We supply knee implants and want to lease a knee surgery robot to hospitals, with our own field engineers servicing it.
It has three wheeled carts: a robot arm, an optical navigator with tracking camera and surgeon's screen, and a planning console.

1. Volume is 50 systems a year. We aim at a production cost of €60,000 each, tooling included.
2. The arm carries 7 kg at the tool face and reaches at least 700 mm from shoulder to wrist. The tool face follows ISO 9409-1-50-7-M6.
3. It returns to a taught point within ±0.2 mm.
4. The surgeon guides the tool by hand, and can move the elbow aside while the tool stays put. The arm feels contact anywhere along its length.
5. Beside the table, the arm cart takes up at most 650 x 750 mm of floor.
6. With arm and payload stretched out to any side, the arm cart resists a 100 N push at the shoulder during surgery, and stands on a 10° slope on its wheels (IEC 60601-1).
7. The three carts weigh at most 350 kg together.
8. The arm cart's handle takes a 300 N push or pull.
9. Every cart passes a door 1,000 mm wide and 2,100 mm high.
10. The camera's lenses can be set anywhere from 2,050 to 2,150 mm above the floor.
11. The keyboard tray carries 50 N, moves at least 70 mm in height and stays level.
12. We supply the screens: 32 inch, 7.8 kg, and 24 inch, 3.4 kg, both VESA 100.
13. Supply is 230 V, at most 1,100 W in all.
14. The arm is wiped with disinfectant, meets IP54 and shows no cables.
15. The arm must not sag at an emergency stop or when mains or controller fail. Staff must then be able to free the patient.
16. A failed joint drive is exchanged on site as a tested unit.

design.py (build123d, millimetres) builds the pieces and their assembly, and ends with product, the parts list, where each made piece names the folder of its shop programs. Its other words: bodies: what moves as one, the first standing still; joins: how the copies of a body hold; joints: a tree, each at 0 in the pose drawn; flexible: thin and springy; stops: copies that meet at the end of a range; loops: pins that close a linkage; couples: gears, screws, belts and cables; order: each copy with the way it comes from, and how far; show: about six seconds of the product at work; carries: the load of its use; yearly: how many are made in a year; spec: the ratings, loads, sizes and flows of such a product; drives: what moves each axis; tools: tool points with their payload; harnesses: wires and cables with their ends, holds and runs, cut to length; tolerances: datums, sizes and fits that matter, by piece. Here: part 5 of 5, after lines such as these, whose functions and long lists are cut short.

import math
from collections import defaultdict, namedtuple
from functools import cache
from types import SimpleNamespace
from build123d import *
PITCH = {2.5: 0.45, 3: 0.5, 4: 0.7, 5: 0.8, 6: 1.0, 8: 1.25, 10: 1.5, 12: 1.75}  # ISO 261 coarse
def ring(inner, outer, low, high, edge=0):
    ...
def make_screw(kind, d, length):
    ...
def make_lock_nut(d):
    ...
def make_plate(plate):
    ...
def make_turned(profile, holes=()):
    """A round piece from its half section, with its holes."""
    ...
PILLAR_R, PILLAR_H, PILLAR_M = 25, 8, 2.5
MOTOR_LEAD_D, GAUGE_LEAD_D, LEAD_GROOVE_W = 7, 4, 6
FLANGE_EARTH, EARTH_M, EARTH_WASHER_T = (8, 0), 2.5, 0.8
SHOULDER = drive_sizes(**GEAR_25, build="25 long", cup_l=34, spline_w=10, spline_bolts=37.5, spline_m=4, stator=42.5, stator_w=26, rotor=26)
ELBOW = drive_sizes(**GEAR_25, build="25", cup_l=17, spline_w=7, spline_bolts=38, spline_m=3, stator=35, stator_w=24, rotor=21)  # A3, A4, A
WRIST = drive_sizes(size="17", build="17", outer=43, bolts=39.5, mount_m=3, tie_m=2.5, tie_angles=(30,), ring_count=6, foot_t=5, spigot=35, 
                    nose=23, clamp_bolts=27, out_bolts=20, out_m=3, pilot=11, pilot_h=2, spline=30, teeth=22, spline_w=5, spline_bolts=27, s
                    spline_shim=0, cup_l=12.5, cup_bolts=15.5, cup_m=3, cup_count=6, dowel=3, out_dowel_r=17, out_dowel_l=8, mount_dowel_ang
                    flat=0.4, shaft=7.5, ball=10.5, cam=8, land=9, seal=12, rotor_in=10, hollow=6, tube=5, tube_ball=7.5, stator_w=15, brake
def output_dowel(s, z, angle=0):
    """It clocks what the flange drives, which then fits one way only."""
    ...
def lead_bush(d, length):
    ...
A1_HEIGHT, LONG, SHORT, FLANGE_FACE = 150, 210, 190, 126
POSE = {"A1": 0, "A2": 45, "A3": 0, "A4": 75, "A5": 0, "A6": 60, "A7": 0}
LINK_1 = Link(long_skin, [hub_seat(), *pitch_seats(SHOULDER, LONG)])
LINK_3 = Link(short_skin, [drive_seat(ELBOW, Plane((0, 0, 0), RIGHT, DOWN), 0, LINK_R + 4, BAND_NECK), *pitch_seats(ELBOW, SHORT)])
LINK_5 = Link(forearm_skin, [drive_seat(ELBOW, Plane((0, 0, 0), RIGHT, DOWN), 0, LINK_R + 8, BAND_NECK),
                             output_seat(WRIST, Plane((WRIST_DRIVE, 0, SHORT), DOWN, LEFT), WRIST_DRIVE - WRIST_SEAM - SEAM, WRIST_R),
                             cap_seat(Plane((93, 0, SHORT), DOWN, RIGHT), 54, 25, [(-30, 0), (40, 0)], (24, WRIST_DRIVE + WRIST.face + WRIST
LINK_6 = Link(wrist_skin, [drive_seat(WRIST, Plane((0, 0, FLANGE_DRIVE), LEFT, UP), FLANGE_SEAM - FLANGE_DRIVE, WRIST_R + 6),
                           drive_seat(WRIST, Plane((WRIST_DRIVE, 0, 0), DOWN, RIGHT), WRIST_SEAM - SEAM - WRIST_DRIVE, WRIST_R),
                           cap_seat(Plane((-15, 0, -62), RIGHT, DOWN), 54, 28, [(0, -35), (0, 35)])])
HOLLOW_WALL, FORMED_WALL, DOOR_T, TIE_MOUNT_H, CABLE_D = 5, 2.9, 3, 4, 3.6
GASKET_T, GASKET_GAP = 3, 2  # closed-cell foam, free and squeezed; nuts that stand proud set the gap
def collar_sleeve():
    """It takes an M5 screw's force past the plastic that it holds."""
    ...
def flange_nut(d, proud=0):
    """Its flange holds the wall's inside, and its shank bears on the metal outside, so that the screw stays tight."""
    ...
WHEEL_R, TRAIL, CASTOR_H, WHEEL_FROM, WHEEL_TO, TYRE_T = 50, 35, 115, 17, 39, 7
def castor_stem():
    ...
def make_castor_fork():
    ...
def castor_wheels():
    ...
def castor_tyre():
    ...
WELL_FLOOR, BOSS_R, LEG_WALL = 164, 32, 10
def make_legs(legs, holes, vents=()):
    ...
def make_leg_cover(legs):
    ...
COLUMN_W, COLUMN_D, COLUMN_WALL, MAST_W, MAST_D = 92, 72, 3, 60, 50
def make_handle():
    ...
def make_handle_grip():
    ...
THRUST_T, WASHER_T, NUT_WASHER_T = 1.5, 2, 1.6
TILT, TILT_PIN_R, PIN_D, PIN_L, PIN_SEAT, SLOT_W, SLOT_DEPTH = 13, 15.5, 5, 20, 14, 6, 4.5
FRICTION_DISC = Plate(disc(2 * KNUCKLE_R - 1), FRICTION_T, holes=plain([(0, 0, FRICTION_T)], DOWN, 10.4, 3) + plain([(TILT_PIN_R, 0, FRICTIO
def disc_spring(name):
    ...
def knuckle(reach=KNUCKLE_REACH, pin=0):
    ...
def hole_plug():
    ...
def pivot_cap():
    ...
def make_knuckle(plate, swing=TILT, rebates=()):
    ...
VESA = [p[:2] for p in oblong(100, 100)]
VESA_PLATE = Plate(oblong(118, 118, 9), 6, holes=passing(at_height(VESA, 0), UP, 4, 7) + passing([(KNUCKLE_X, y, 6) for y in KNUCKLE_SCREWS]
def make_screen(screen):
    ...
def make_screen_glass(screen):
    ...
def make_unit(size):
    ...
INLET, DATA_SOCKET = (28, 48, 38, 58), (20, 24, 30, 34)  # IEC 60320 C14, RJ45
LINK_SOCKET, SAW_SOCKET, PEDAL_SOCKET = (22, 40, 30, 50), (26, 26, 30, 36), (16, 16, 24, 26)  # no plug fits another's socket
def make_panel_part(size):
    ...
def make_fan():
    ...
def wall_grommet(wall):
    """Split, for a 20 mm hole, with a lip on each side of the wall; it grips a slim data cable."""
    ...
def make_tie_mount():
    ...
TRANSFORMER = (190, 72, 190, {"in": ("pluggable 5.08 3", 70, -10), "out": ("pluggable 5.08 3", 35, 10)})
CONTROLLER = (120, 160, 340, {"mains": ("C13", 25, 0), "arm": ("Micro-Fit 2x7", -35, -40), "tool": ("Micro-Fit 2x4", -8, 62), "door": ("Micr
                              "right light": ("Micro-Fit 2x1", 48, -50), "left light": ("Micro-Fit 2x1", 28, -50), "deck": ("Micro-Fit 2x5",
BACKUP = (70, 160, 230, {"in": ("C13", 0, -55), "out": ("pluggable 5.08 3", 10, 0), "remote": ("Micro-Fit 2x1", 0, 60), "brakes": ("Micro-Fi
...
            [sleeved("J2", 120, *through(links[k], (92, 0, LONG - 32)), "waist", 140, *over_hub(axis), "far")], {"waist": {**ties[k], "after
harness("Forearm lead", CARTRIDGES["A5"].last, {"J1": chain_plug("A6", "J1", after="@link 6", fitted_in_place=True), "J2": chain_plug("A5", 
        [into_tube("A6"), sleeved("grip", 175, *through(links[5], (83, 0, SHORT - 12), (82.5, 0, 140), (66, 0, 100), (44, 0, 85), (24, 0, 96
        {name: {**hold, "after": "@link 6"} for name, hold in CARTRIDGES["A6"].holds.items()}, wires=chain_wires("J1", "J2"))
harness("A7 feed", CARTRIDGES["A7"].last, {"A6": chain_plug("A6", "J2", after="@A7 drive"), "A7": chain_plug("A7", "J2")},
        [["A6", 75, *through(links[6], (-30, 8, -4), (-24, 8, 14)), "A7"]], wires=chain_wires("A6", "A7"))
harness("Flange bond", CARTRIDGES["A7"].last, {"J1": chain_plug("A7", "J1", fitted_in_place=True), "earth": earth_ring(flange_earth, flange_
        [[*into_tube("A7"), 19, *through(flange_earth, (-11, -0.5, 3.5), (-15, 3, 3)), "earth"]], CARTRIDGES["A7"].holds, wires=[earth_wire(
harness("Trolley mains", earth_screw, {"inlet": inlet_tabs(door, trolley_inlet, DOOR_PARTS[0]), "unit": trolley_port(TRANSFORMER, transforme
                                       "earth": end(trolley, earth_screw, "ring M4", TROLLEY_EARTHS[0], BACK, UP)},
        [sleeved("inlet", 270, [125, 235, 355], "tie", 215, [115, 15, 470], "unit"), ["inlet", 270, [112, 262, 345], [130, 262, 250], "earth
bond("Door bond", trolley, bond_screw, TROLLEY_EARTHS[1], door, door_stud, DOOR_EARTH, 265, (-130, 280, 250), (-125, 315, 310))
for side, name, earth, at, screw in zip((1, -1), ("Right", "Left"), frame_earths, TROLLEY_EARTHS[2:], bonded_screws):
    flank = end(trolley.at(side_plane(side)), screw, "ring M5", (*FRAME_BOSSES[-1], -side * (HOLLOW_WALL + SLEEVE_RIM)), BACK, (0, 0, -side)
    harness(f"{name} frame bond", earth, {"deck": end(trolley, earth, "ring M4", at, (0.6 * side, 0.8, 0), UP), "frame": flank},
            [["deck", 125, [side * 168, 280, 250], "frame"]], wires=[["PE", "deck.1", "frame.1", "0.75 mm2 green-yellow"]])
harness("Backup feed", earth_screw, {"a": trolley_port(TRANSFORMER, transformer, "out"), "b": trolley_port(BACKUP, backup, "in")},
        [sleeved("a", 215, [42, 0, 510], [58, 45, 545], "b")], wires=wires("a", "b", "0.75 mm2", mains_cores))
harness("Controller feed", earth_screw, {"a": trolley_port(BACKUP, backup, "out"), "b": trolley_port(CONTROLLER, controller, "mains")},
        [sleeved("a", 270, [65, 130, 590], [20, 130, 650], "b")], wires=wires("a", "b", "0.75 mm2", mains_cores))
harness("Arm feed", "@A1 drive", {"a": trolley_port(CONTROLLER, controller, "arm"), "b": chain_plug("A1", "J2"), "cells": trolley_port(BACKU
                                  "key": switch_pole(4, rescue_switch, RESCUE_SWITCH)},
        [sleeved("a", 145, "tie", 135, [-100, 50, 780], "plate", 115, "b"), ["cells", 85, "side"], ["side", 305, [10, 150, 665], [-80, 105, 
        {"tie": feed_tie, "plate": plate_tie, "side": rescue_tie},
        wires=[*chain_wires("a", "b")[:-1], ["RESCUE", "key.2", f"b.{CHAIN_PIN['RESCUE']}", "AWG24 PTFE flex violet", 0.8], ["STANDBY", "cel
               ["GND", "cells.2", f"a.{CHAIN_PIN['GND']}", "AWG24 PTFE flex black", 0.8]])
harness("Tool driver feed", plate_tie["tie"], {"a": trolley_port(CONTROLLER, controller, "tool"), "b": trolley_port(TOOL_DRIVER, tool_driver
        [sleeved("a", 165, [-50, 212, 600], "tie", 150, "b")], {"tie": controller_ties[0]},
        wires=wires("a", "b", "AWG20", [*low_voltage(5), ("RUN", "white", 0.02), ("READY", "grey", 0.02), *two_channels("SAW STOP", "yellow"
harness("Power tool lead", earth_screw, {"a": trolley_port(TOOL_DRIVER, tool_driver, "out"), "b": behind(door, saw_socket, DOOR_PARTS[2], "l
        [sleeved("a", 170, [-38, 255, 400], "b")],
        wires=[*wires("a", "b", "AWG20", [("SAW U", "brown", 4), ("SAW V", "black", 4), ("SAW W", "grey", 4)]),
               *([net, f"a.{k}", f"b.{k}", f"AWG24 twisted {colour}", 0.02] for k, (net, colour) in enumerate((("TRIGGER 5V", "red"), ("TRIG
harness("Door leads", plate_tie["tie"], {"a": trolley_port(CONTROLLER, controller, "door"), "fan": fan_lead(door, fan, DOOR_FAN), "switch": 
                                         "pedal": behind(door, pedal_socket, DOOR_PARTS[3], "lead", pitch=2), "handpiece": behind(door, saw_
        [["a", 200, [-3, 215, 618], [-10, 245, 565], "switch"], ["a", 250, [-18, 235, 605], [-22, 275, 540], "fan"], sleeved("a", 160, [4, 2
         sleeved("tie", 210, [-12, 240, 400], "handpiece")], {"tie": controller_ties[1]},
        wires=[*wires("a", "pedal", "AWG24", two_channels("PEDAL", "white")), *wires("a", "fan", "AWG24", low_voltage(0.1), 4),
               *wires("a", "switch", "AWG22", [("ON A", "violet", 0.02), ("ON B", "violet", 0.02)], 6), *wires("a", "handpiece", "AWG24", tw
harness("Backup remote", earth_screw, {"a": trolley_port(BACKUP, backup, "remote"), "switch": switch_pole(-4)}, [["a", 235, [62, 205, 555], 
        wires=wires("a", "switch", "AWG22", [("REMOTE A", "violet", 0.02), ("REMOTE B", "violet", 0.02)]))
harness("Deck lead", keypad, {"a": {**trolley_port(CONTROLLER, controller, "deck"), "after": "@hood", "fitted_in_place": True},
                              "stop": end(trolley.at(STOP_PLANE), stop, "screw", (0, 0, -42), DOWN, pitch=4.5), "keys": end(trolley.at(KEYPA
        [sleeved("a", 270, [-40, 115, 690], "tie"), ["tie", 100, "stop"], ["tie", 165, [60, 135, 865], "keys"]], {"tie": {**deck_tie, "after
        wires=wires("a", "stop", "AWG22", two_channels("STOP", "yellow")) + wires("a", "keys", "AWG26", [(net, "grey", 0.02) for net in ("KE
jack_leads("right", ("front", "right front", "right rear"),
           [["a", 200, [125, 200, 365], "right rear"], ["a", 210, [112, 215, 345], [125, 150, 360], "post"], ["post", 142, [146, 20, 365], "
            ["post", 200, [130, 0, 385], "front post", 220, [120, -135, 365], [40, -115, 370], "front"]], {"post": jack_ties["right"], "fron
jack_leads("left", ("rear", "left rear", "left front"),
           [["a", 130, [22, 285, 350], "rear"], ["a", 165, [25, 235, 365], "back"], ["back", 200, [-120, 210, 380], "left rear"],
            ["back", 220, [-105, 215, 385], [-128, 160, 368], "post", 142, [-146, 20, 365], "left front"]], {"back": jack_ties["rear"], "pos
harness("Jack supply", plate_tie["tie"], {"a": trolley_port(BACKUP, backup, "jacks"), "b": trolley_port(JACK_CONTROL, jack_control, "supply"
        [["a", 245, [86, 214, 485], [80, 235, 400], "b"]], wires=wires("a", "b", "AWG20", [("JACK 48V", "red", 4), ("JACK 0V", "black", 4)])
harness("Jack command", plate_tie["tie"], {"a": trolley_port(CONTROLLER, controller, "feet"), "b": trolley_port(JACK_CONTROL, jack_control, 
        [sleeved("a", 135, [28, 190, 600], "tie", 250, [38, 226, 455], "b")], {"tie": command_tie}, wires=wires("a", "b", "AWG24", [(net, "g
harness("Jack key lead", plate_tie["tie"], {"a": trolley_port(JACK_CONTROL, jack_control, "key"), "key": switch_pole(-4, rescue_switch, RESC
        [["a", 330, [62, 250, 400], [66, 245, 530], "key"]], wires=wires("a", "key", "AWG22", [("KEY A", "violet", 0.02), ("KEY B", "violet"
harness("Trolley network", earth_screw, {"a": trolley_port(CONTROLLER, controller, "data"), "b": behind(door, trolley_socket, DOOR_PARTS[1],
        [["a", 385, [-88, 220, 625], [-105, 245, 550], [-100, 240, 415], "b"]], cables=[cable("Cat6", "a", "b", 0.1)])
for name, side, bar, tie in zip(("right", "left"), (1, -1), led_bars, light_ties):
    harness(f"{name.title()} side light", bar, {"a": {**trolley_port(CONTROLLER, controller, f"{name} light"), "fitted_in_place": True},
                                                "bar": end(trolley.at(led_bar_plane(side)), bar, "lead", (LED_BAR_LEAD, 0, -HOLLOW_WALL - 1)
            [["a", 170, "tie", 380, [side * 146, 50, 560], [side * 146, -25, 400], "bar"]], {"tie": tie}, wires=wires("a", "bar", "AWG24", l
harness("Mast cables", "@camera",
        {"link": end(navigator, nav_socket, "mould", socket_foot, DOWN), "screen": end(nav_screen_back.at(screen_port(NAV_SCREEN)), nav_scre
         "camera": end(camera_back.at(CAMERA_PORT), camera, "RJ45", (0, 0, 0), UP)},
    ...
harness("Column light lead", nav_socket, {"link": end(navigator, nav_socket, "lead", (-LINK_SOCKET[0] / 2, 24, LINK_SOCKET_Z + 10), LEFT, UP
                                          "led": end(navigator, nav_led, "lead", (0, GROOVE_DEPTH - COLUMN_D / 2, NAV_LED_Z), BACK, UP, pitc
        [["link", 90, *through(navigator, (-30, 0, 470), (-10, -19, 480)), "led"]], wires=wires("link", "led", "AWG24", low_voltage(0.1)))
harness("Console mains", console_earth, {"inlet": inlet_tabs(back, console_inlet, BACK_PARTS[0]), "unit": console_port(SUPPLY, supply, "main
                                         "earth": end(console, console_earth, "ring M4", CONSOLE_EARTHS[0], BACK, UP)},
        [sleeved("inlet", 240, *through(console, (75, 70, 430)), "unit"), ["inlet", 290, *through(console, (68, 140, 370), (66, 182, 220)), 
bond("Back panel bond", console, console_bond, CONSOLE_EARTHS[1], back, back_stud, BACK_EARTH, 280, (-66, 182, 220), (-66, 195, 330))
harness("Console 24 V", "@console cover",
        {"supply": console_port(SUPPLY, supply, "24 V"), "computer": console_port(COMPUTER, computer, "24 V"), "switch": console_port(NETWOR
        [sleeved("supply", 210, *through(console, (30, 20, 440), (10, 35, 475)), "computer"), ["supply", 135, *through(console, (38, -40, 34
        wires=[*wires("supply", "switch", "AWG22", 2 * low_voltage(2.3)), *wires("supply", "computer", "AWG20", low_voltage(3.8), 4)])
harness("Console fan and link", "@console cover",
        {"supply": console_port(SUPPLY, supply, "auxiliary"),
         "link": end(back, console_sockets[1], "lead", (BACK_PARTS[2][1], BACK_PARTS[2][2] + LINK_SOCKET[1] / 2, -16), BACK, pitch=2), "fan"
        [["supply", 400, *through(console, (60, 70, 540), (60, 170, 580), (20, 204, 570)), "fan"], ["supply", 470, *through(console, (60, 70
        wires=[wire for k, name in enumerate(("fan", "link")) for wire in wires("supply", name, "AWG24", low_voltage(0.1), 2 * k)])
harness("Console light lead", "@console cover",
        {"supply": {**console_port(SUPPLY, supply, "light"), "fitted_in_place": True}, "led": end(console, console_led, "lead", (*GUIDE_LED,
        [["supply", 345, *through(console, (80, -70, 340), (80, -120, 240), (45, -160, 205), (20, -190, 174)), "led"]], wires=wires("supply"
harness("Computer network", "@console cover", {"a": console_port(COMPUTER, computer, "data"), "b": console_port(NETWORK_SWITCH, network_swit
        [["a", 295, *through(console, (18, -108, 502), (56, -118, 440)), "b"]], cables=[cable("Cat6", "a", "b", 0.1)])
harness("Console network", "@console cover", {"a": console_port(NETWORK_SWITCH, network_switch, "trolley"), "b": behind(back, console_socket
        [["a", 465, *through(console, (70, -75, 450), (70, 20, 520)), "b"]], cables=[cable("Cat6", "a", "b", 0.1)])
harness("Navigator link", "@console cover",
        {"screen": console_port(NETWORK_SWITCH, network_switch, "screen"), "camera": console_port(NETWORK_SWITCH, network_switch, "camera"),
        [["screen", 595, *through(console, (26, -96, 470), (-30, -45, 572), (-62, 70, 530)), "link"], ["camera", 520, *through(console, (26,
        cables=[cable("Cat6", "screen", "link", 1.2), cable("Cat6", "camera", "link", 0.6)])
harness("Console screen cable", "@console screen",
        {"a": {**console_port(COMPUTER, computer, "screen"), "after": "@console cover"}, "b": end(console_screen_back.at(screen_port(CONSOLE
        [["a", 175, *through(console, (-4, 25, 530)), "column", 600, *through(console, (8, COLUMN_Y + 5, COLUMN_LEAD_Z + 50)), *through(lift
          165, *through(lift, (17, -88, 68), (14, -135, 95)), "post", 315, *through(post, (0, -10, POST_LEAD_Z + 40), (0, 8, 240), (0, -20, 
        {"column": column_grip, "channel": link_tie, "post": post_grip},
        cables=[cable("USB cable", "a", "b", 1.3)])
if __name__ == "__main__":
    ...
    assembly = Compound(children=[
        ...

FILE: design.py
        *copies("Inset bridge", make_inset_bridge()),  # Inset bridge
        *copies("Trolley grip", make_trolley_grip()),  # Trolley grip
        *copies("Isolating transformer", make_unit(TRANSFORMER)),  # Isolating transformer
        *copies("Arm controller", make_unit(CONTROLLER)),  # Arm controller
        *copies("Battery backup", make_unit(BACKUP)),  # Battery backup
        *copies("Tool driver", make_unit(TOOL_DRIVER)),  # Tool driver
        *copies("Jack control", make_unit(JACK_CONTROL)),  # Jack control
        *copies("Planning computer", make_unit(COMPUTER)),  # Planning computer
        *copies("Console supply", make_unit(SUPPLY)),  # Console supply
        *copies("Network switch", make_unit(NETWORK_SWITCH)),  # Network switch
        *copies("Mains inlet", make_panel_part(INLET)),  # Mains inlet
        *copies("Data socket", make_panel_part(DATA_SOCKET)),  # Data socket
        *copies("Fan", make_fan()),  # Fan
        *copies("Link socket", make_panel_part(LINK_SOCKET)),  # Link socket
        *copies("Saw socket", make_panel_part(SAW_SOCKET)),  # Saw socket
        *copies("Pedal socket", make_panel_part(PEDAL_SOCKET)),  # Pedal socket
        *copies("Stop button", make_turned(*stop_button())),  # Stop button
        *copies("Stop button nut", make_turned(ring(11, 15, 0, 5, 0.3))),  # Stop button nut
        *copies("Power switch", make_turned(*power_switch())),  # Power switch
        *copies("Rescue switch", make_key_switch()),  # Rescue switch
        *copies("Deck keypad", make_keypad()),  # Deck keypad
        *copies("LED bar", make_led_bar()),  # LED bar
        *copies("Column LED tape", make_plate(NAV_TAPE)),  # Column LED tape
        *copies("Console LED tape", make_plate(GUIDE_TAPE)),  # Console LED tape
        *copies("Wall grommet", make_turned(*wall_grommet(COLUMN_WALL))),  # Wall grommet
        *copies("Post grommet", make_turned(*wall_grommet(POST_BACK_WALL))),  # Post grommet
        *copies("Motor lead bush", make_turned(*lead_bush(MOTOR_LEAD_D, 2.8))),  # Motor lead bush
        *copies("Gauge lead bush 25", make_turned(*lead_bush(GAUGE_LEAD_D, ELBOW.foot_t + 1))),  # Gauge lead bush 25
        *copies("Gauge lead bush 17", make_turned(*lead_bush(GAUGE_LEAD_D, WRIST.foot_t + 1))),  # Gauge lead bush 17
        *copies("Hole plug", make_turned(*hole_plug())),  # Hole plug
        *copies("Pivot cap", make_turned(*pivot_cap())),  # Pivot cap
        *copies("Grip sleeve", make_turned(*grip_sleeve())),  # Grip sleeve
        *copies("Collar sleeve", make_turned(*collar_sleeve())),  # Collar sleeve
        *copies("Tie mount", make_tie_mount()),  # Tie mount
        *copies("Castor stem", make_turned(*castor_stem())),  # Castor stem
        *copies("Castor fork", make_castor_fork()),  # Castor fork
        *copies("Castor wheels", make_turned(*castor_wheels())),  # Castor wheels
        *copies("Castor tyre", make_turned(*castor_tyre())),  # Castor tyre
        *copies("Navigator base", make_legs(NAV_LEGS, NAV_BASE_HOLES)),  # Navigator base
        *copies("Console base", make_legs(CONSOLE_LEGS, CONSOLE_BASE_HOLES, AIR_SLOTS)),  # Console base
        *copies("Navigator cover", make_leg_cover(NAV_LEGS)),  # Navigator cover
        *copies("Console cover", make_console_cover()),  # Console cover
        *copies("Navigator ballast", make_plate(NAV_BALLAST)),  # Navigator ballast
        *copies("Hub cap", make_hub_cap()),  # Hub cap
        *copies("Column ring", make_plate(COLUMN_RING)),  # Column ring
        *copies("Column light", make_plate(NAV_LIGHT)),  # Column light
        *copies("Navigator column", make_nav_column()),  # Navigator column
        *copies("Console column", make_plate(CONSOLE_COLUMN)),  # Console column
        *copies("Mast", make_plate(MAST_TUBE)),  # Mast
        *copies("Screen post", make_screen_post()),  # Screen post
        *copies("Mast slider", make_slider()),  # Mast slider
        *copies("Gas spring", make_turned(*spring_body())),  # Gas spring
        *copies("Gas spring rod", make_turned(*spring_rod())),  # Gas spring rod
        *copies("Loop handle", make_handle()),  # Loop handle
        *copies("Handle grip", make_handle_grip()),  # Handle grip
        *copies("Knuckle", make_knuckle(knuckle())),  # Knuckle
        *copies("Camera knuckle", make_knuckle(CAMERA_KNUCKLE)),  # Camera knuckle
        *copies("Link foot", make_knuckle(LINK_FOOT, rebates=rod_rebate(FOOT_NOSE))),  # Link foot
        *copies("Support link", make_support_link()),  # Support link
        *copies("Post bracket", make_knuckle(POST_BRACKET, BRACKET_SWING, rod_rebate(BRACKET_NOSE))),  # Post bracket
        *copies("Post plate", make_plate(POST_PLATE)),  # Post plate
        *copies("Level rod", make_plate(LEVEL_ROD)),  # Level rod
        *copies("Rod bush", make_turned(*rod_bush())),  # Rod bush
        *copies("Rod pin", make_turned(*rod_pin())),  # Rod pin
        *copies("E-clip 7", make_e_clip()),  # E-clip 7
        *copies("Pivot bolt", make_pivot_bolt()),  # Pivot bolt
        *copies("Lift spring", make_strut_half(STRUT_CYLINDER)),  # Lift spring
        *copies("Lift spring rod", make_strut_half(STRUT_ROD)),  # Lift spring rod
        *copies("Ball stud", make_ball_stud()),  # Ball stud
        *copies("Mast cap", make_mast_cap()),  # Mast cap
        *copies("Pan plate", make_pan_plate()),  # Pan plate
        *copies("Friction pad", make_plate(FRICTION_PAD)),  # Friction pad
        *copies("Pan disc", make_plate(PAN_DISC)),  # Pan disc
        *copies("Friction disc", make_plate(FRICTION_DISC)),  # Friction disc
        *copies("VESA plate", make_plate(VESA_PLATE)),  # VESA plate
        *copies("Camera plate", make_plate(CAMERA_PLATE)),  # Camera plate
        *copies("Navigator screen", make_screen(NAV_SCREEN)),  # Navigator screen
        *copies("Navigator screen glass", make_screen_glass(NAV_SCREEN)),  # Navigator screen glass
        *copies("Console screen", make_screen(CONSOLE_SCREEN)),  # Console screen
        *copies("Console screen glass", make_screen_glass(CONSOLE_SCREEN)),  # Console screen glass
        *copies("Camera", make_camera()),  # Camera
        *copies("Camera front", make_camera_front()),  # Camera front
        *copies("Camera lens", make_turned([(0, 0), (13, 0), (13, 1.5), (7, 3), (0, 3.5)])),  # Camera lens
        *copies("Aiming grip", make_aiming_grip()),  # Aiming grip
        *copies("Console housing", make_housing()),  # Console housing
        *copies("Silver band", make_silver_band()),  # Silver band
        *copies("Back panel", make_plate(BACK_PANEL)),  # Back panel
        *copies("Light guide", make_plate(LIGHT_GUIDE)),  # Light guide
        *copies("Undertray", make_undertray()),  # Undertray
        *copies("Column boot", make_column_boot()),  # Column boot
        *copies("Link cover", make_link_cover()),  # Link cover
        *copies("Post cap", make_post_cap()),  # Post cap
        *copies("Tray grip", make_tray_grip()),  # Tray grip
        *copies("Housing spacer", make_turned(*housing_spacer())),  # Housing spacer
        *copies("Flange nut M4", make_turned(*flange_nut(4))),  # Flange nut M4
        *copies("Gasket nut M4", make_turned(*flange_nut(4, GASKET_GAP))),  # Gasket nut M4
        *copies("Flange nut M8", make_turned(*flange_nut(8))),  # Flange nut M8
        *copies("Tray plate", make_bent(TRAY_PLATE)),  # Tray plate
        *copies("Tray", make_tray()),  # Tray
        *copies("Tray rib", make_plate(TRAY_RIB)),  # Tray rib
        *copies("Wrist rest", make_plate(WRIST_REST)),  # Wrist rest
        *copies("Keyboard", make_keyboard()),  # Keyboard
        *copies("Weld stud", make_turned(*weld_stud())),  # Weld stud
        *copies("Lock nut M4", make_lock_nut(4)),  # Lock nut M4
        *copies("Lock nut M8", make_lock_nut(8)),  # Lock nut M8
        *copies("Lock nut M10", make_lock_nut(10)),  # Lock nut M10
        *copies("Dowel 6x16", make_turned(ring(0, 3, 0, 16, 0.4))),  # Dowel 6x16
        *copies("Dowel 3x8", make_turned(ring(0, 1.5, 0, 8, 0.3))),  # Dowel 3x8
        *copies("Dowel 3x12", make_turned(ring(0, 1.5, 0, 12, 0.3))),  # Dowel 3x12
        *copies("Dowel 5x12", make_turned(ring(0, 2.5, 0, 12, 0.5))),  # Dowel 5x12
        *copies("Dowel 5x20", make_turned(ring(0, 2.5, 0, 20, 0.5))),  # Dowel 5x20
        *copies("Stop pin", make_turned(ring(0, PIN_D / 2, 0, PIN_L, 0.4))),  # Stop pin
        *copies("Washer M8", make_turned(ring(4.2, 8, 0, NUT_WASHER_T))),  # Washer M8
        *copies("Washer M10", make_turned(ring(5.25, 10, 0, WASHER_T))),  # Washer M10
        *copies("Wide washer M5", make_turned(ring(2.65, 7.5, 0, LUG_WASHER_T))),  # Wide washer M5
        *copies("Serrated washer", make_turned(ring(1.35, 2.75, 0, EARTH_WASHER_T))),  # Serrated washer
        *copies("Thrust washer", make_turned(ring(5.1, 10, 0, THRUST_T))),  # Thrust washer
        *copies("Heavy disc spring", make_turned(*disc_spring("Heavy disc spring"))),  # Heavy disc spring
        *copies("Light disc spring", make_turned(*disc_spring("Light disc spring"))),  # Light disc spring
        *copies("Button screw M3x6", make_screw("button", 3, 6)),  # Button screw M3x6
        *copies("Button screw M3x8", make_screw("button", 3, 8)),  # Button screw M3x8
        *copies("Button screw M3x10", make_screw("button", 3, 10)),  # Button screw M3x10
        *copies("Button screw M4x8", make_screw("button", 4, 8)),  # Button screw M4x8
        *copies("Button screw M4x10", make_screw("button", 4, 10)),  # Button screw M4x10
        *copies("Button screw M4x12", make_screw("button", 4, 12)),  # Button screw M4x12
        *copies("Button screw M4x35", make_screw("button", 4, 35)),  # Button screw M4x35
        *copies("Button screw M6x12", make_screw("button", 6, 12)),  # Button screw M6x12
        *copies("Button screw M6x25", make_screw("button", 6, 25)),  # Button screw M6x25
        *copies("Cap screw M2.5x4", make_screw("cap", 2.5, 4)),  # Cap screw M2.5x4
        *copies("Cap screw M2.5x10", make_screw("cap", 2.5, 10)),  # Cap screw M2.5x10
        *copies("Cap screw M2.5x12", make_screw("cap", 2.5, 12)),  # Cap screw M2.5x12
        *copies("Cap screw M3x12", make_screw("cap", 3, 12)),  # Cap screw M3x12
        *copies("Cap screw M3x16", make_screw("cap", 3, 16)),  # Cap screw M3x16
        *copies("Cap screw M3x35", make_screw("cap", 3, 35)),  # Cap screw M3x35
        *copies("Cap screw M4x16", make_screw("cap", 4, 16)),  # Cap screw M4x16
        *copies("Cap screw M4x50", make_screw("cap", 4, 50)),  # Cap screw M4x50
        *copies("Cap screw M4x65", make_screw("cap", 4, 65)),  # Cap screw M4x65
        *copies("Cap screw M5x10", make_screw("cap", 5, 10)),  # Cap screw M5x10
        *copies("Cap screw M5x14", make_screw("cap", 5, 14)),  # Cap screw M5x14
        *copies("Cap screw M5x16", make_screw("cap", 5, 16)),  # Cap screw M5x16
        *copies("Cap screw M5x25", make_screw("cap", 5, 25)),  # Cap screw M5x25
        *copies("Cap screw M6x16", make_screw("cap", 6, 16)),  # Cap screw M6x16
        *copies("Cap screw M6x25", make_screw("cap", 6, 25)),  # Cap screw M6x25
        *copies("Cap screw M6x30", make_screw("cap", 6, 30)),  # Cap screw M6x30
        *copies("Cap screw M6x60", make_screw("cap", 6, 60)),  # Cap screw M6x60
        *copies("Cap screw M8x25", make_screw("cap", 8, 25)),  # Cap screw M8x25
        *copies("Cap screw M8x30", make_screw("cap", 8, 30)),  # Cap screw M8x30
        *copies("Cap screw M8x45", make_screw("cap", 8, 45)),  # Cap screw M8x45
        *copies("Cap screw M8x50", make_screw("cap", 8, 50)),  # Cap screw M8x50
        *copies("Cap screw M8x60", make_screw("cap", 8, 60)),  # Cap screw M8x60
        *copies("Cap screw M10x35", make_screw("cap", 10, 35)),  # Cap screw M10x35
        *copies("Cap screw M10x40", make_screw("cap", 10, 40)),  # Cap screw M10x40
        *copies("Cap screw M10x110", make_screw("cap", 10, 110)),  # Cap screw M10x110
        *copies("Sunk screw M2.5x8", make_screw("sunk", 2.5, 8)),  # Sunk screw M2.5x8
        *copies("Sunk screw M2.5x30", make_screw("sunk", 2.5, 30)),  # Sunk screw M2.5x30
        *copies("Sunk screw M3x10", make_screw("sunk", 3, 10)),  # Sunk screw M3x10
        *copies("Sunk screw M3x12", make_screw("sunk", 3, 12)),  # Sunk screw M3x12
        *copies("Sunk screw M3x16", make_screw("sunk", 3, 16)),  # Sunk screw M3x16
        *copies("Sunk screw M3x20", make_screw("sunk", 3, 20)),  # Sunk screw M3x20
        *copies("Sunk screw M3x40", make_screw("sunk", 3, 40)),  # Sunk screw M3x40
        *copies("Sunk screw M4x12", make_screw("sunk", 4, 12)),  # Sunk screw M4x12
        *copies("Sunk screw M6x16", make_screw("sunk", 6, 16)),  # Sunk screw M6x16
        *copies("Sunk screw M6x20", make_screw("sunk", 6, 20)),  # Sunk screw M6x20
        *copies("Tapping screw 2.2x6.5", make_screw("pan", 2.2, 6.5)),  # Tapping screw 2.2x6.5
        *copies("Tapping screw 2.9x9.5", make_screw("pan", 2.9, 9.5)),  # Tapping screw 2.9x9.5
    ])

# ================================================================ product
AL6061, AL6063, AL7075, AL5052, A356 = (f"aluminium {grade}" for grade in ("6061-T6", "6063-T6", "7075-T6", "5052-H32", "A356"))
S235, S355, C45 = "mild steel S235", "structural steel S355", "steel C45"
WHITE, SILVER, GRAPHITE, BLACK, BLUE, GLOW = "#f1f2f4 paint", "#bfc1c6 paint", "#55585f paint", "#1e1f22 paint", "#34497f paint", "#8fd3f7 plastic"
CASTOR, CAMERA = "twin-wheel castor 100 mm with brake, M12 stem, 100 kg", "infrared stereo tracking camera, 350 Hz, PoE 25 W"
STRUT, JACK = "gas spring 6/15 with ball joints M5, stroke 40, 350 N", "self-locking linear actuator 24 V 30 W with foot, two-wire load sensor and end switches, 1500 N, stroke 110"
LONG_GEAR, FLAT_GEAR, WRIST_GEAR = (f"strain wave gear set {kind}" for kind in ("size 25, 160:1, full-length high-torque cup", "size 25, 120:1, flat cup", "size 17, 100:1, flat cup"))


def made(folder, material, finish):
    return {"folder": folder, "material": material, "finish": finish}


def bought(name, finish, material, grams, *threads):
    return {"bought": name, "finish": finish, "material": material, "grams": grams, **({"threads": list(threads)} if threads else {})}


def thread(male, d, start, length, pitch=None):
    return {"male": male, "d": d, "pitch": pitch or PITCH[d], "from": list(start), "to": [*start[:2], start[2] + length]}


# A pilot and its dowel go in together: on both sides of each drive's output they are placed to each other within these zones, and measured.
PILOT_ZONE, DOWEL_ZONE = 0.025, 0.02


def register(s, place=Location(), dowel_angle=0):
    """What the drawing asks of an output flange, or of the piece that lies on it; place: the drive's frame in that piece."""
    face, pilot, dowel = ([round(v, 3) for v in (place * Pos(*p)).position] for p in ((0, s.pilot + 2, s.face), (0, s.pilot, s.face + 1), output_dowel(s, s.face, dowel_angle)[0]))
    return {"datums": [face, pilot, dowel], "features": [{"at": pilot, "position": PILOT_ZONE}, {"at": dowel, "d": s.dowel, "size": "H7", "position": DOWEL_ZONE}]}


product = {
    "name": "Knee surgery robot system: arm trolley, navigator and console",
    "yearly": 50,
    "pieces": {
        "Arm base": made("arm_base", A356, WHITE),
        "Link 1": made("link_1", A356, WHITE),
        "Link 2 and 4": made("link_2_and_4", A356, WHITE),
        "Link 3": made("link_3", A356, WHITE),
        "Link 5": made("link_5", A356, WHITE),
        "Wrist housing": made("wrist_housing", A356, WHITE),
        "Shoulder cap": made("shoulder_cap", "PA12", WHITE),
        "Elbow cap": made("elbow_cap", "PA12", WHITE),
        "Forearm cap": made("forearm_cap", "PA12", WHITE),
        "Wrist cap": made("wrist_cap", "PA12", WHITE),
        "Blue band": made("band", "silicone", "#2f4a8c plastic"),
        "Base band": made("band", "silicone", "#dcdde0 plastic"),
        "Collar ring": made("collar_ring", "silicone", "#dcdde0 plastic"),
        "Seam seal 25": made("seam_seal_25", "silicone", "#8a8c91 plastic"),
        "Seam seal 17": made("seam_seal_17", "silicone", "#8a8c91 plastic"),
        "O-ring 66x2": {"bought": "ORING 66x2"},
        "O-ring 46x2": {"bought": "ORING 46x2"},
        "O-ring 52x2": {"bought": "ORING 52x2"},
        "Output hub": made("output_hub", AL7075, "aluminium"),
        "Tool flange": made("tool_flange", AL7075, "aluminium"),
        "Flange window": made("flange_window", "resin", "#1c1d20 plastic"),
        "Motor housing 85": made("motor_housing_85", AL6061, "aluminium"),
        "Stator 85": bought("frameless servo motor kit 85 mm, 48 V, 1.4 N m, 7 A", "copper", "copper", 330),
        "Rotor 85": bought("frameless servo motor kit 85 mm, 48 V, 1.4 N m, 7 A", "blackened steel", "steel", 100),
        "Motor housing 70": made("motor_housing_70", AL6061, "aluminium"),
        "Stator 70": bought("frameless servo motor kit 70 mm, 48 V, 0.74 N m, 5 A", "copper", "copper", 190),
        "Rotor 70": bought("frameless servo motor kit 70 mm, 48 V, 0.74 N m, 5 A", "blackened steel", "steel", 50),
        "Motor housing 50": made("motor_housing_50", AL6061, "aluminium"),
        "Stator 50": bought("frameless servo motor kit 50 mm, 48 V, 0.3 N m, 3 A", "copper", "copper", 65),
        "Rotor 50": bought("frameless servo motor kit 50 mm, 48 V, 0.3 N m, 3 A", "blackened steel", "steel", 22),
        "Circular spline 25 i160": bought(LONG_GEAR, "steel", "steel", 175),
        "Flexspline 25 i160": bought(LONG_GEAR, "steel", "steel", 54),
        "Wave generator 25 i160": bought(LONG_GEAR, "steel", "steel", 160),
        "Circular spline 25 i120": bought(FLAT_GEAR, "steel", "steel", 120),
        "Flexspline 25 i120": bought(FLAT_GEAR, "steel", "steel", 38),
        "Wave generator 25 i120": bought(FLAT_GEAR, "steel", "steel", 105),
        "Circular spline 17 i100": bought(WRIST_GEAR, "steel", "steel", 48),
        "Flexspline 17 i100": bought(WRIST_GEAR, "steel", "steel", 22),
        "Wave generator 17 i100": bought(WRIST_GEAR, "steel", "steel", 32),
        "Output flange 25": made("output_flange_25", AL7075, "aluminium"),
        "Output flange 25 long": made("output_flange_25_long", AL7075, "aluminium"),
        "Inner clamp ring 25": made("inner_clamp_ring_25", AL7075, "aluminium"),
        "Outer clamp ring 25": made("outer_clamp_ring_25", AL7075, "aluminium"),
        "Gear housing 25": made("gear_housing_25", AL6061, "aluminium"),
        "Gear housing 25 long": made("gear_housing_25_long", AL6061, "aluminium"),
        "Torque sensor 25": made("torque_sensor_25", AL7075, "aluminium"),
        "Cup plate 25": made("cup_plate_25", C45, "blackened steel"),
        "Motor shaft 25": made("motor_shaft_25", C45, "blackened steel"),
        "Motor shaft 25 long": made("motor_shaft_25_long", C45, "blackened steel"),
        "Cup shim 25": bought("diamond-coated friction shim for a flexspline of size 25", "steel", "steel", 1),
        "Preload spring 25": {**bought("disc spring for preloading a 6704", "blackened steel", "spring steel", 0.5), "flexible": True},
        "Centre tube 25": made("centre_tube_25", "stainless steel 304", "steel"),
        "Centre tube 25 long": made("centre_tube_25_long", "stainless steel 304", "steel"),
        "Tube grommet 25": bought("split cable grommet, 10 mm, for a 4 mm bundle", "black rubber", "rubber NBR", 0.6),
        "Gauge foil 25": bought("strain gauge full bridge on foil, 1 kohm, size 25", "#c98a2b plastic", "polyimide", 1),
        "Shaft seal 25": bought("rotary shaft lip seal 24 x 32 x 4", "black rubber", "rubber NBR", 2),
        "Crossed roller 25 inner": bought("crossed roller bearing 90 x 106 x 8, sealed", "steel", "steel", 58),
        "Bearing 6704 inner": bought("6704-2RS ball bearing 20 x 27 x 4", "steel", "steel", 3),
        "Crossed roller 25 outer": bought("crossed roller bearing 90 x 106 x 8, sealed", "steel", "steel", 62),
        "Bearing 6704 outer": bought("6704-2RS ball bearing 20 x 27 x 4", "steel", "steel", 3),
        "Bearing 6701 inner": bought("6701-ZZ ball bearing 12 x 18 x 4", "steel", "steel", 1.5),
        "Bearing 6701 outer": bought("6701-ZZ ball bearing 12 x 18 x 4", "steel", "steel", 1.5),
        "Brake 25": bought("spring-applied brake 48 V, 1.5 N m", "blackened steel", "steel", 140),
        "Brake hub 25": bought("spring-applied brake 48 V, 1.5 N m", "steel", "steel", 16),
        "Motor encoder ring 25": bought("reflective absolute code ring 38 on a hub, bore 20", "chrome", "steel", 12),
        "Output encoder ring 25": bought("reflective absolute code disc 28 on a hub, bore 12", "chrome", "glass", 2),
        "Pillar 25": bought("hexagon standoff M2.5 x 8, stud 14", "steel", "steel", 1,
                            thread(True, PILLAR_M, (0, 0, 0), -SHOULDER.brake_w - 4), thread(False, PILLAR_M, (0, 0, PILLAR_H), -6)),
        "Output flange 17": made("output_flange_17", AL7075, "aluminium"),
        "Inner clamp ring 17": made("inner_clamp_ring_17", AL7075, "aluminium"),
        "Outer clamp ring 17": made("outer_clamp_ring_17", AL7075, "aluminium"),
        "Gear housing 17": made("gear_housing_17", AL6061, "aluminium"),
        "Torque sensor 17": made("torque_sensor_17", AL7075, "aluminium"),
        "Cup plate 17": made("cup_plate_17", C45, "blackened steel"),
        "Motor shaft 17": made("motor_shaft_17", C45, "blackened steel"),
        "Cup shim 17": bought("diamond-coated friction shim for a flexspline of size 17", "steel", "steel", 1),
        "Preload spring 17": {**bought("disc spring for preloading a 6702", "blackened steel", "spring steel", 0.5), "flexible": True},
        "Centre tube 17": made("centre_tube_17", "stainless steel 304", "steel"),
        "Tube grommet 17": bought("split cable grommet, 8 mm, for a 4 mm bundle", "black rubber", "rubber NBR", 0.3),
        "Earth lead grommet": bought("split cable grommet, 8 mm, for a 1.2 mm wire", "black rubber", "rubber NBR", 0.3),
        "Gauge foil 17": bought("strain gauge full bridge on foil, 1 kohm, size 17", "#c98a2b plastic", "polyimide", 1),
        "Shaft seal 17": bought("rotary shaft lip seal 18 x 24 x 4", "black rubber", "rubber NBR", 2),
        "Crossed roller 17 inner": bought("crossed roller bearing 60 x 71 x 5, sealed", "steel", "steel", 18),
        "Bearing 6702 inner": bought("6702-2RS ball bearing 15 x 21 x 4", "steel", "steel", 2),
        "Crossed roller 17 outer": bought("crossed roller bearing 60 x 71 x 5, sealed", "steel", "steel", 20),
        "Bearing 6702 outer": bought("6702-2RS ball bearing 15 x 21 x 4", "steel", "steel", 2),
        "Bearing 6700 inner": bought("6700-ZZ ball bearing 10 x 15 x 4", "steel", "steel", 1),
        "Bearing 6700 outer": bought("6700-ZZ ball bearing 10 x 15 x 4", "steel", "steel", 1),
        "Brake 17": bought("spring-applied brake 48 V, 0.5 N m", "blackened steel", "steel", 80),
        "Brake hub 17": bought("spring-applied brake 48 V, 0.5 N m", "steel", "steel", 10),
        "Motor encoder ring 17": bought("reflective absolute code ring 38 on a hub, bore 15", "chrome", "steel", 12),
        "Output encoder ring 17": bought("reflective absolute code disc 28 on a hub, bore 10", "chrome", "glass", 2.5),
        "Pillar 17": bought("hexagon standoff M2.5 x 8, stud 11", "steel", "steel", 1,
                            thread(True, PILLAR_M, (0, 0, 0), -WRIST.brake_w - 4), thread(False, PILLAR_M, (0, 0, PILLAR_H), -6)),
        "Spline shim": bought("diamond-coated friction shim for a circular spline of size 25, twelve M3", "steel", "steel", 2),
        "Spline shim long": bought("diamond-coated friction shim for a circular spline of size 25, twelve M4", "steel", "steel", 2),
        "Drive board": made("drive_board", "FR4", "green plastic"),
        "Lead bridge 25": made("lead_bridge_25", AL6061, "aluminium"),
        "Lead bridge 17": made("lead_bridge_17", AL6061, "aluminium"),
        "Chassis": made("chassis", S235, BLACK),
        "Arm plate": made("arm_plate", S235, BLACK),
        "Handle lug": made("handle_lug", S235, BLACK),
        "Ballast": made("ballast", S235, BLACK),
        "Lower ballast": made("lower_ballast", S235, BLACK),
        "Stack plate": made("stack_plate", S235, "zinc steel"),
        "Unit deck": made("unit_deck", S235, "zinc steel"),
        "Post": made("post", S235, BLACK),
        "Side rail": made("side_rail", S235, BLACK),
        "Cross rail": made("cross_rail", S235, BLACK),
        "Floor jack": bought(JACK, "dark grey paint", "aluminium", 900),
        "Floor jack foot": bought(JACK, "steel", "stainless steel 304", 400),
        "Hood": made("hood", "PP", "#f1f2f4 plastic"),
        "Side frame right": made("side_frame_right", A356, SILVER),
        "Side frame left": made("side_frame_left", A356, SILVER),
        "Side panel": made("side_panel", "ABS", "#f1f2f4 plastic"),
        "Side guard": made("side_guard", "ABS V0", "#d3d4d7 plastic"),
        "Guard gasket": made("guard_gasket", "foam", "black rubber"),
        "Frame liner": made("frame_liner", "ABS", "#f1f2f4 plastic"),
        "Panel stud": bought("ball stud 5 mm for bonding to covers", "white plastic", "ABS", 0.2),
        "Stud socket": bought("blind rubber socket for a 5 mm ball stud, 9 mm hole", "black rubber", "rubber NBR", 0.4),
        "Light strip": made("light_strip", "acrylic", GLOW),
        "Front inset": made("front_inset", "acrylic", "#4a6cab plastic"),
        "Rear door": made("rear_door", AL5052, WHITE),
        "Door gasket": made("door_gasket", "foam", "black rubber"),
        "Vent cowl": made("vent_cowl", "PA12", WHITE),
        "Inset cup": made("inset_cup", "PA12", WHITE),
        "Inset bridge": made("inset_bridge", "PA12", "white plastic"),
        "Trolley grip": made("trolley_grip", "PA12", BLUE),
        "Isolating transformer": bought("medical isolating transformer 230 V 1 kVA with inrush limiter, cased", "dark grey paint", "steel", 12000),
        "Arm controller": bought("robot controller 230 V 900 W: 48 V 12 A and 24 V 6 A with electronic fuses, earthed 0 V, brake chopper, two-channel safety relay with enabling inputs and 0.5 s delayed contacts", "dark grey paint", "steel", 9000),
        "Battery backup": bought("battery backup 230 V 1000 VA with remote on/off input, sealed lead cells and two fused 48 V outlets from them", "dark grey paint", "steel", 7500),
        "Tool driver": bought("surgical power tool driver 24 V 120 W with patient-isolated output, trigger input and two safe-stop inputs", "dark grey paint", "steel", 700),
        "Jack control": bought("levelling control for six 24 V actuators with load sensors, 48 V 200 W", "dark grey paint", "steel", 350),
        "Planning computer": bought("fanless medical computer 24 V 90 W, USB-C port with video and power, second picture over the network", "dark grey paint", "steel", 5000),
        "Console supply": bought("medical power supply 230 V to 24 V 220 W, each output fused, cased", "dark grey paint", "steel", 1200),
        "Network switch": bought("network switch 24 V 110 W, PoE to IEEE 802.3bt", "dark grey paint", "steel", 450),
        "Mains inlet": bought("IEC C14 inlet 250 V 6 A with two fuses, filter and double-pole switch", "black plastic", "PA6", 90),
        "Data socket": bought("RJ45 panel coupler, locking", "black plastic", "PA6", 20),
        "Fan": bought("fan 24 V 2 W, 80 x 80 x 25", "black plastic", "PA6", 85),
        "Link socket": bought("locking panel coupler for two Cat6 lines and 24 V", "black plastic", "PA6", 45),
        "Saw socket": bought("keyed push-pull panel socket for a surgical handpiece, 10-pole, 8 A, sealed, with leads", "black plastic", "PA6", 35),
        "Pedal socket": bought("keyed push-pull panel socket for a two-channel enabling pedal, 4-pole, with leads", "black plastic", "PA6", 15),
        "Stop button": bought("emergency stop button 22 mm, two opening contacts, 24 V 3 A, IP65", "red plastic", "PA6", 55, thread(True, 22, (0, 0, 0), -12, 1)),
        "Stop button nut": bought("ring nut M22 x 1", "black plastic", "PA6", 3, thread(False, 22, (0, 0, 0), 5, 1)),
        "Power switch": bought("latching push switch 22 mm, two poles, 24 V 3 A", "steel", "PA6", 40, thread(True, 22, (0, 0, 0), -12, 1)),
        "Rescue switch": bought("key switch 22 mm, sprung to the middle, one contact each way, 60 V 3 A, IP65", "steel", "PA6", 60, thread(True, 22, (0, 0, 0), -12, 1)),
        "Deck keypad": bought("sealed keypad on two M4 studs, four keys, with gasket and leads", "#55585f plastic", "PC", 6, *(thread(True, 4, at, -12) for at in KEYPAD_STUDS)),
        "LED bar": bought("blue COB LED bar 8 x 300, 24 V 2 W, IP65, with leads", "white plastic", "aluminium", 12),
        "Column LED tape": bought("blue COB LED tape 5 x 350, 24 V 2 W, self-adhesive, with leads", "white plastic", "polyimide", 3),
        "Console LED tape": bought("blue COB LED tape 8 x 615, 24 V 3 W, with leads", "white plastic", "polyimide", 8),
        "Wall grommet": bought("split cable grommet, 20 mm, for a 3 mm wall and a 3.6 mm cable", "grey rubber", "rubber NBR", 2),
        "Post grommet": bought("split cable grommet, 20 mm, for a 6 mm wall and a 3.6 mm cable", "grey rubber", "rubber NBR", 2),
        "Motor lead bush": bought("cable bush for a 7 mm hole", "black rubber", "rubber NBR", 0.1),
        "Gauge lead bush 25": bought("cable bush for a 4 mm hole, 10 long", "black rubber", "rubber NBR", 0.1),
        "Gauge lead bush 17": bought("cable bush for a 4 mm hole, 6 long", "black rubber", "rubber NBR", 0.1),
        "Hole plug": bought("barbed flush hole plug 11.5 mm", "white plastic", "TPE", 0.3),
        "Pivot cap": bought("finishing plug for a 23 mm hole", "#c4c6c9 plastic", "TPE", 0.7),
        "Grip sleeve": bought("knurled compression limiter for M6, 10 x 8", "brass", "brass C360", 3),
        "Collar sleeve": bought("flanged compression limiter for M5, 8 long", "zinc steel", "steel", 2),
        "Tie mount": bought("self-adhesive cable tie mount 13 x 13", "white plastic", "PA6", 0.3),

        "Castor stem": bought(CASTOR, "steel", "steel", 100, thread(True, 12, (0, 0, CASTOR_H), 12)),
        "Castor fork": bought(CASTOR, "#a9abb0 paint", "PA6", 280),
        "Castor wheels": bought(CASTOR, "#d3d4d7 plastic", "PA6", 240),
        "Castor tyre": bought(CASTOR, "#4d4f54 plastic", "polyurethane", 50),
        "Navigator base": made("navigator_base", A356, GRAPHITE),
        "Console base": made("console_base", A356, "#7d8087 paint"),
        "Navigator cover": made("navigator_cover", "ABS", "#dfe0e3 plastic"),
        "Console cover": made("console_cover", "ABS", "#dfe0e3 plastic"),
        "Navigator ballast": made("navigator_ballast", S235, BLACK),
        "Hub cap": made("hub_cap", "PA12", WHITE),
        "Column ring": made("column_ring", "ABS", "#55585f plastic"),
        "Column light": made("column_light", "acrylic", "#c4e9fb plastic"),
        "Navigator column": made("navigator_column", AL6063, WHITE),
        "Console column": made("console_column", AL6063, WHITE),
        "Mast": made("mast", AL6063, WHITE),
        "Screen post": made("screen_post", AL6063, WHITE),
        "Mast slider": made("mast_slider", "PA12", "white plastic"),
        "Gas spring": bought("gas spring 8/18, stroke 200, 120 N", "black paint", "steel", 220, thread(True, 8, (0, 0, 0), -23)),
        "Gas spring rod": bought("gas spring 8/18, stroke 200, 120 N", "chrome", "steel", 120, thread(True, 8, (0, 0, MAST_FOOT - WELL_FLOOR), -18)),
        "Loop handle": made("loop_handle", A356, "#cfd1d5 paint"),
        "Handle grip": made("handle_grip", "foam", "#34497f plastic"),
        "Knuckle": made("knuckle", AL7075, "aluminium"),
        "Camera knuckle": made("camera_knuckle", AL7075, "aluminium"),
        "Link foot": made("link_foot", AL7075, "aluminium"),
        "Support link": made("support_link", AL7075, "aluminium"),
        "Post bracket": made("post_bracket", AL7075, "aluminium"),
        "Post plate": made("post_plate", AL6061, "aluminium"),
        "Level rod": made("level_rod", S355, GRAPHITE),
        "Rod bush": bought("PTFE-lined flanged bush 8 x 10 x 9.5, flange 15 x 1, ISO 3547", "bronze", "steel", 2.7),
        "Rod pin": bought("hardened pivot pin 8 g6 x 24, 45 HRC, with a groove for DIN 6799 7", "blackened steel", "steel", 9.3),
        "E-clip 7": {"bought": "DIN6799 7"},
        "Pivot bolt": bought("shoulder screw 10 x 20, M8, ISO 7379", "blackened steel", "steel", 27, thread(True, 8, (0, 0, -PIVOT_SHOULDER_L), -PIVOT_THREAD_L)),
        "Lift spring": bought(STRUT, "black paint", "steel", 60),
        "Lift spring rod": bought(STRUT, "blackened steel", "steel", 18),
        "Ball stud": bought(STRUT, "zinc steel", "steel", 4, thread(True, 5, (0, 0, 0), -8)),
        "Mast cap": made("mast_cap", AL6061, "aluminium"),
        "Pan plate": made("pan_plate", AL6061, "aluminium"),
        "Friction pad": made("friction_pad", "felt", "grey plastic"),
        "Pan disc": made("pan_disc", "acetal (POM)", "black plastic"),
        "Friction disc": made("friction_disc", "phosphor bronze", "bronze"),
        "VESA plate": made("vesa_plate", AL6061, "aluminium"),
        "Camera plate": made("camera_plate", AL6061, "aluminium"),
        "Navigator screen": bought("32 inch medical monitor with video over IP, PoE 60 W, VESA 100", "#f1f2f4 plastic", "ABS", 6500, *(thread(False, 4, (x, y, 0), 10) for x, y in VESA)),
        "Navigator screen glass": bought("32 inch medical monitor with video over IP, PoE 60 W, VESA 100", "#141416 paint", "glass", 1300),
        "Console screen": bought("24 inch monitor, USB-C powered, 25 W, VESA 100", "#f1f2f4 plastic", "ABS", 2800, *(thread(False, 4, (x, y, 0), 10) for x, y in VESA)),
        "Console screen glass": bought("24 inch monitor, USB-C powered, 25 W, VESA 100", "#141416 paint", "glass", 560),
        "Camera": bought(CAMERA, "#d9dadd paint", "aluminium", 1500, *(thread(False, 4, (x, y, 0), 10) for x, y in CAMERA_THREADS),
                         {"male": False, "d": 6, "pitch": 1, "from": [0, GRIP_AT[1] - 1, GRIP_AT[2]], "to": [0, GRIP_AT[1] + 11, GRIP_AT[2]]}),
        "Camera front": bought(CAMERA, "#2b2c2f plastic", "PC", 200),
        "Camera lens": bought(CAMERA, "#33264d paint", "glass", 5),
        "Aiming grip": made("aiming_grip", "PA12", "#56699c paint"),
        "Console housing": made("console_housing", "PP", "#f1f2f4 plastic"),
        "Silver band": made("silver_band", AL5052, SILVER),
        "Back panel": made("back_panel", AL5052, WHITE),
        "Light guide": made("light_guide", "acrylic", GLOW),
        "Undertray": made("undertray", "PA12", BLACK),
        "Column boot": made("column_boot", "PA12", "#cfd1d5 paint"),
        "Link cover": made("link_cover", "PA12", GRAPHITE),
        "Post cap": made("post_cap", "PA12", WHITE),
        "Tray grip": made("tray_grip", "PA12", WHITE),
        "Housing spacer": made("housing_spacer", AL6061, "aluminium"),
        "Flange nut M4": bought("knurled press-in flange nut M4", "brass", "brass C360", 3, thread(False, 4, (0, 0, 0), HOLLOW_WALL + 3)),
        "Gasket nut M4": bought("knurled press-in flange nut M4, shank 7", "brass", "brass C360", 3.5, thread(False, 4, (0, 0, -GASKET_GAP), GASKET_GAP + HOLLOW_WALL + 3)),
        "Flange nut M8": bought("knurled press-in flange nut M8", "brass", "brass C360", 12, thread(False, 8, (0, 0, 0), HOLLOW_WALL + 5)),
        "Tray plate": made("tray_plate", S355, GRAPHITE),
        "Tray": made("tray", "ABS", "#e9eaec plastic"),
        "Tray rib": made("tray_rib", "ABS", "#e9eaec plastic"),
        "Wrist rest": made("wrist_rest", "ABS", "#d3d4d7 plastic"),
        "Keyboard": bought("wireless washable keyboard", "#e4e5e8 plastic", "ABS", 420),
        "Weld stud": bought("weld stud M4 x 12, ISO 13918 PT", "aluminium", "aluminium", 0.5, thread(True, 4, (0, 0, 1), 11)),
        "Lock nut M4": {"bought": "ISO10511 M4"},
        "Lock nut M8": {"bought": "ISO7040 M8"},
        "Lock nut M10": {"bought": "ISO7040 M10"},
        "Dowel 6x16": {"bought": "ISO2338 6x16"},
        "Dowel 3x8": {"bought": "ISO2338 3x8"},
        "Dowel 3x12": {"bought": "ISO2338 3x12"},
        "Dowel 5x12": {"bought": "ISO2338 5x12"},
        "Dowel 5x20": {"bought": "ISO2338 5x20"},
        "Stop pin": bought("hardened dowel pin 5 m6 x 20, ISO 8734", "steel", "bearing steel 100Cr6", 3),
        "Washer M8": {"bought": "ISO7089 M8"},
        "Washer M10": {"bought": "ISO7089 M10"},
        "Wide washer M5": bought("wide washer 5.3 x 15, ISO 7093", "zinc steel", "steel", 1.2),
        "Serrated washer": bought("serrated lock washer for M2.5, DIN 6798 A", "zinc steel", "spring steel", 0.1),
        "Thrust washer": bought("PTFE-lined thrust washer 10 x 20 x 1.5", "steel", "steel", 2.5),
        "Heavy disc spring": bought("disc spring 20 x 10.2 x 1.25, free height 1.75, DIN 2093", "blackened steel", "spring steel", 2.3),
        "Light disc spring": bought("disc spring 20 x 10.2 x 0.9, free height 1.45, DIN 2093", "blackened steel", "spring steel", 1.6),
        "Button screw M3x6": {"bought": "ISO7380 M3x6"},
        "Button screw M3x8": {"bought": "ISO7380 M3x8"},
        "Button screw M3x10": {"bought": "ISO7380 M3x10"},
        "Button screw M4x8": {"bought": "ISO7380 M4x8"},
        "Button screw M4x10": {"bought": "ISO7380 M4x10"},
        "Button screw M4x12": {"bought": "ISO7380 M4x12"},
        "Button screw M4x35": {"bought": "ISO7380 M4x35"},
        "Button screw M6x12": {"bought": "ISO7380 M6x12"},
        "Button screw M6x25": {"bought": "ISO7380 M6x25"},
        "Cap screw M2.5x4": {"bought": "ISO4762 M2.5x4"},
        "Cap screw M2.5x10": {"bought": "ISO4762 M2.5x10"},
        "Cap screw M2.5x12": {"bought": "ISO4762 M2.5x12"},
        "Cap screw M3x12": {"bought": "ISO4762 M3x12"},
        "Cap screw M3x16": {"bought": "ISO4762 M3x16"},
        "Cap screw M3x35": {"bought": "ISO4762 M3x35"},
        "Cap screw M4x16": {"bought": "ISO4762 M4x16"},
        "Cap screw M4x50": {"bought": "ISO4762 M4x50"},
        "Cap screw M4x65": {"bought": "ISO4762 M4x65"},
        "Cap screw M5x10": {"bought": "ISO4762 M5x10"},
        "Cap screw M5x14": {"bought": "ISO4762 M5x14"},
        "Cap screw M5x16": {"bought": "ISO4762 M5x16"},
        "Cap screw M5x25": {"bought": "ISO4762 M5x25"},
        "Cap screw M6x16": {"bought": "ISO4762 M6x16"},
        "Cap screw M6x25": {"bought": "ISO4762 M6x25"},
        "Cap screw M6x30": {"bought": "ISO4762 M6x30"},
        "Cap screw M6x60": {"bought": "ISO4762 M6x60"},
        "Cap screw M8x25": {"bought": "ISO4762 M8x25"},
        "Cap screw M8x30": {"bought": "ISO4762 M8x30"},
        "Cap screw M8x45": {"bought": "ISO4762 M8x45"},
        "Cap screw M8x50": {"bought": "ISO4762 M8x50"},
        "Cap screw M8x60": {"bought": "ISO4762 M8x60"},
        "Cap screw M10x35": {"bought": "ISO4762 M10x35"},
        "Cap screw M10x40": {"bought": "ISO4762 M10x40"},
        "Cap screw M10x110": {"bought": "ISO4762 M10x110"},
        "Sunk screw M2.5x8": {"bought": "ISO10642 M2.5x8"},
        "Sunk screw M2.5x30": {"bought": "ISO10642 M2.5x30"},
        "Sunk screw M3x10": {"bought": "ISO10642 M3x10"},
        "Sunk screw M3x12": {"bought": "ISO10642 M3x12"},
        "Sunk screw M3x16": {"bought": "ISO10642 M3x16"},
        "Sunk screw M3x20": {"bought": "ISO10642 M3x20"},
        "Sunk screw M3x40": {"bought": "ISO10642 M3x40"},
        "Sunk screw M4x12": {"bought": "ISO10642 M4x12"},
        "Sunk screw M6x16": {"bought": "ISO10642 M6x16"},
        "Sunk screw M6x20": {"bought": "ISO10642 M6x20"},
        "Tapping screw 2.2x6.5": {"bought": "TAPPING 2.2x6.5"},
        "Tapping screw 2.9x9.5": {"bought": "TAPPING 2.9x9.5"},
    },
    "bodies": BODIES, "joins": JOINS, "joints": JOINTS, "loops": LOOPS, "couples": COUPLES, "drives": DRIVES, "stops": STOPS, "order": ORDER, "harnesses": HARNESSES,
    "tolerances": {
        "Output flange 25 long": register(SHOULDER), "Output flange 25": register(ELBOW), "Output flange 17": register(WRIST), "Output hub": register(SHOULDER),
        **{name: register(s, link.seats[1].plane.location * Rot(180, 0, 0), angle)
           for name, s, link, angle in (("Link 1", SHOULDER, LINK_1, 180), ("Link 3", ELBOW, LINK_3, 180), ("Link 5", WRIST, LINK_5, 0))},
        "Tool flange": register(WRIST, LINK_6.seats[0].plane.location),
    },
    "tools": [{"on": tool_head, "at": links[7].point(0, 0, FLANGE_FACE), "payload_kg": 7}],
    "show": [
        {"move": {"camera pan": 45, "camera tilt": 15, "A1": -35, "A2": -20, "A4": 15, "A6": 5}, "seconds": 1.5},
        {"move": {"A1": 20, "A2": 20, "A3": -25, "A4": -15, "A5": 35, "A6": -30, "A7": 90}, "seconds": 1.5},
        {"move": {"A1": 5, "A2": 25, "A3": 20, "A4": -25, "A5": -35, "A6": -20, "A7": -90}, "seconds": 1.5},
        {"move": {name: 0 for name in ("camera pan", "camera tilt", *POSE)}, "seconds": 1.5},
    ],
    "carries": [{"on": [tray], "newtons": 50}],
    "spec": {"grams": 318000,
             "volts": 230, "watts": 1100, "mates": [[tool_head, "PCD 50"], ["VESA plate-1", "VESA 100"], ["VESA plate-2", "VESA 100"]]},
}
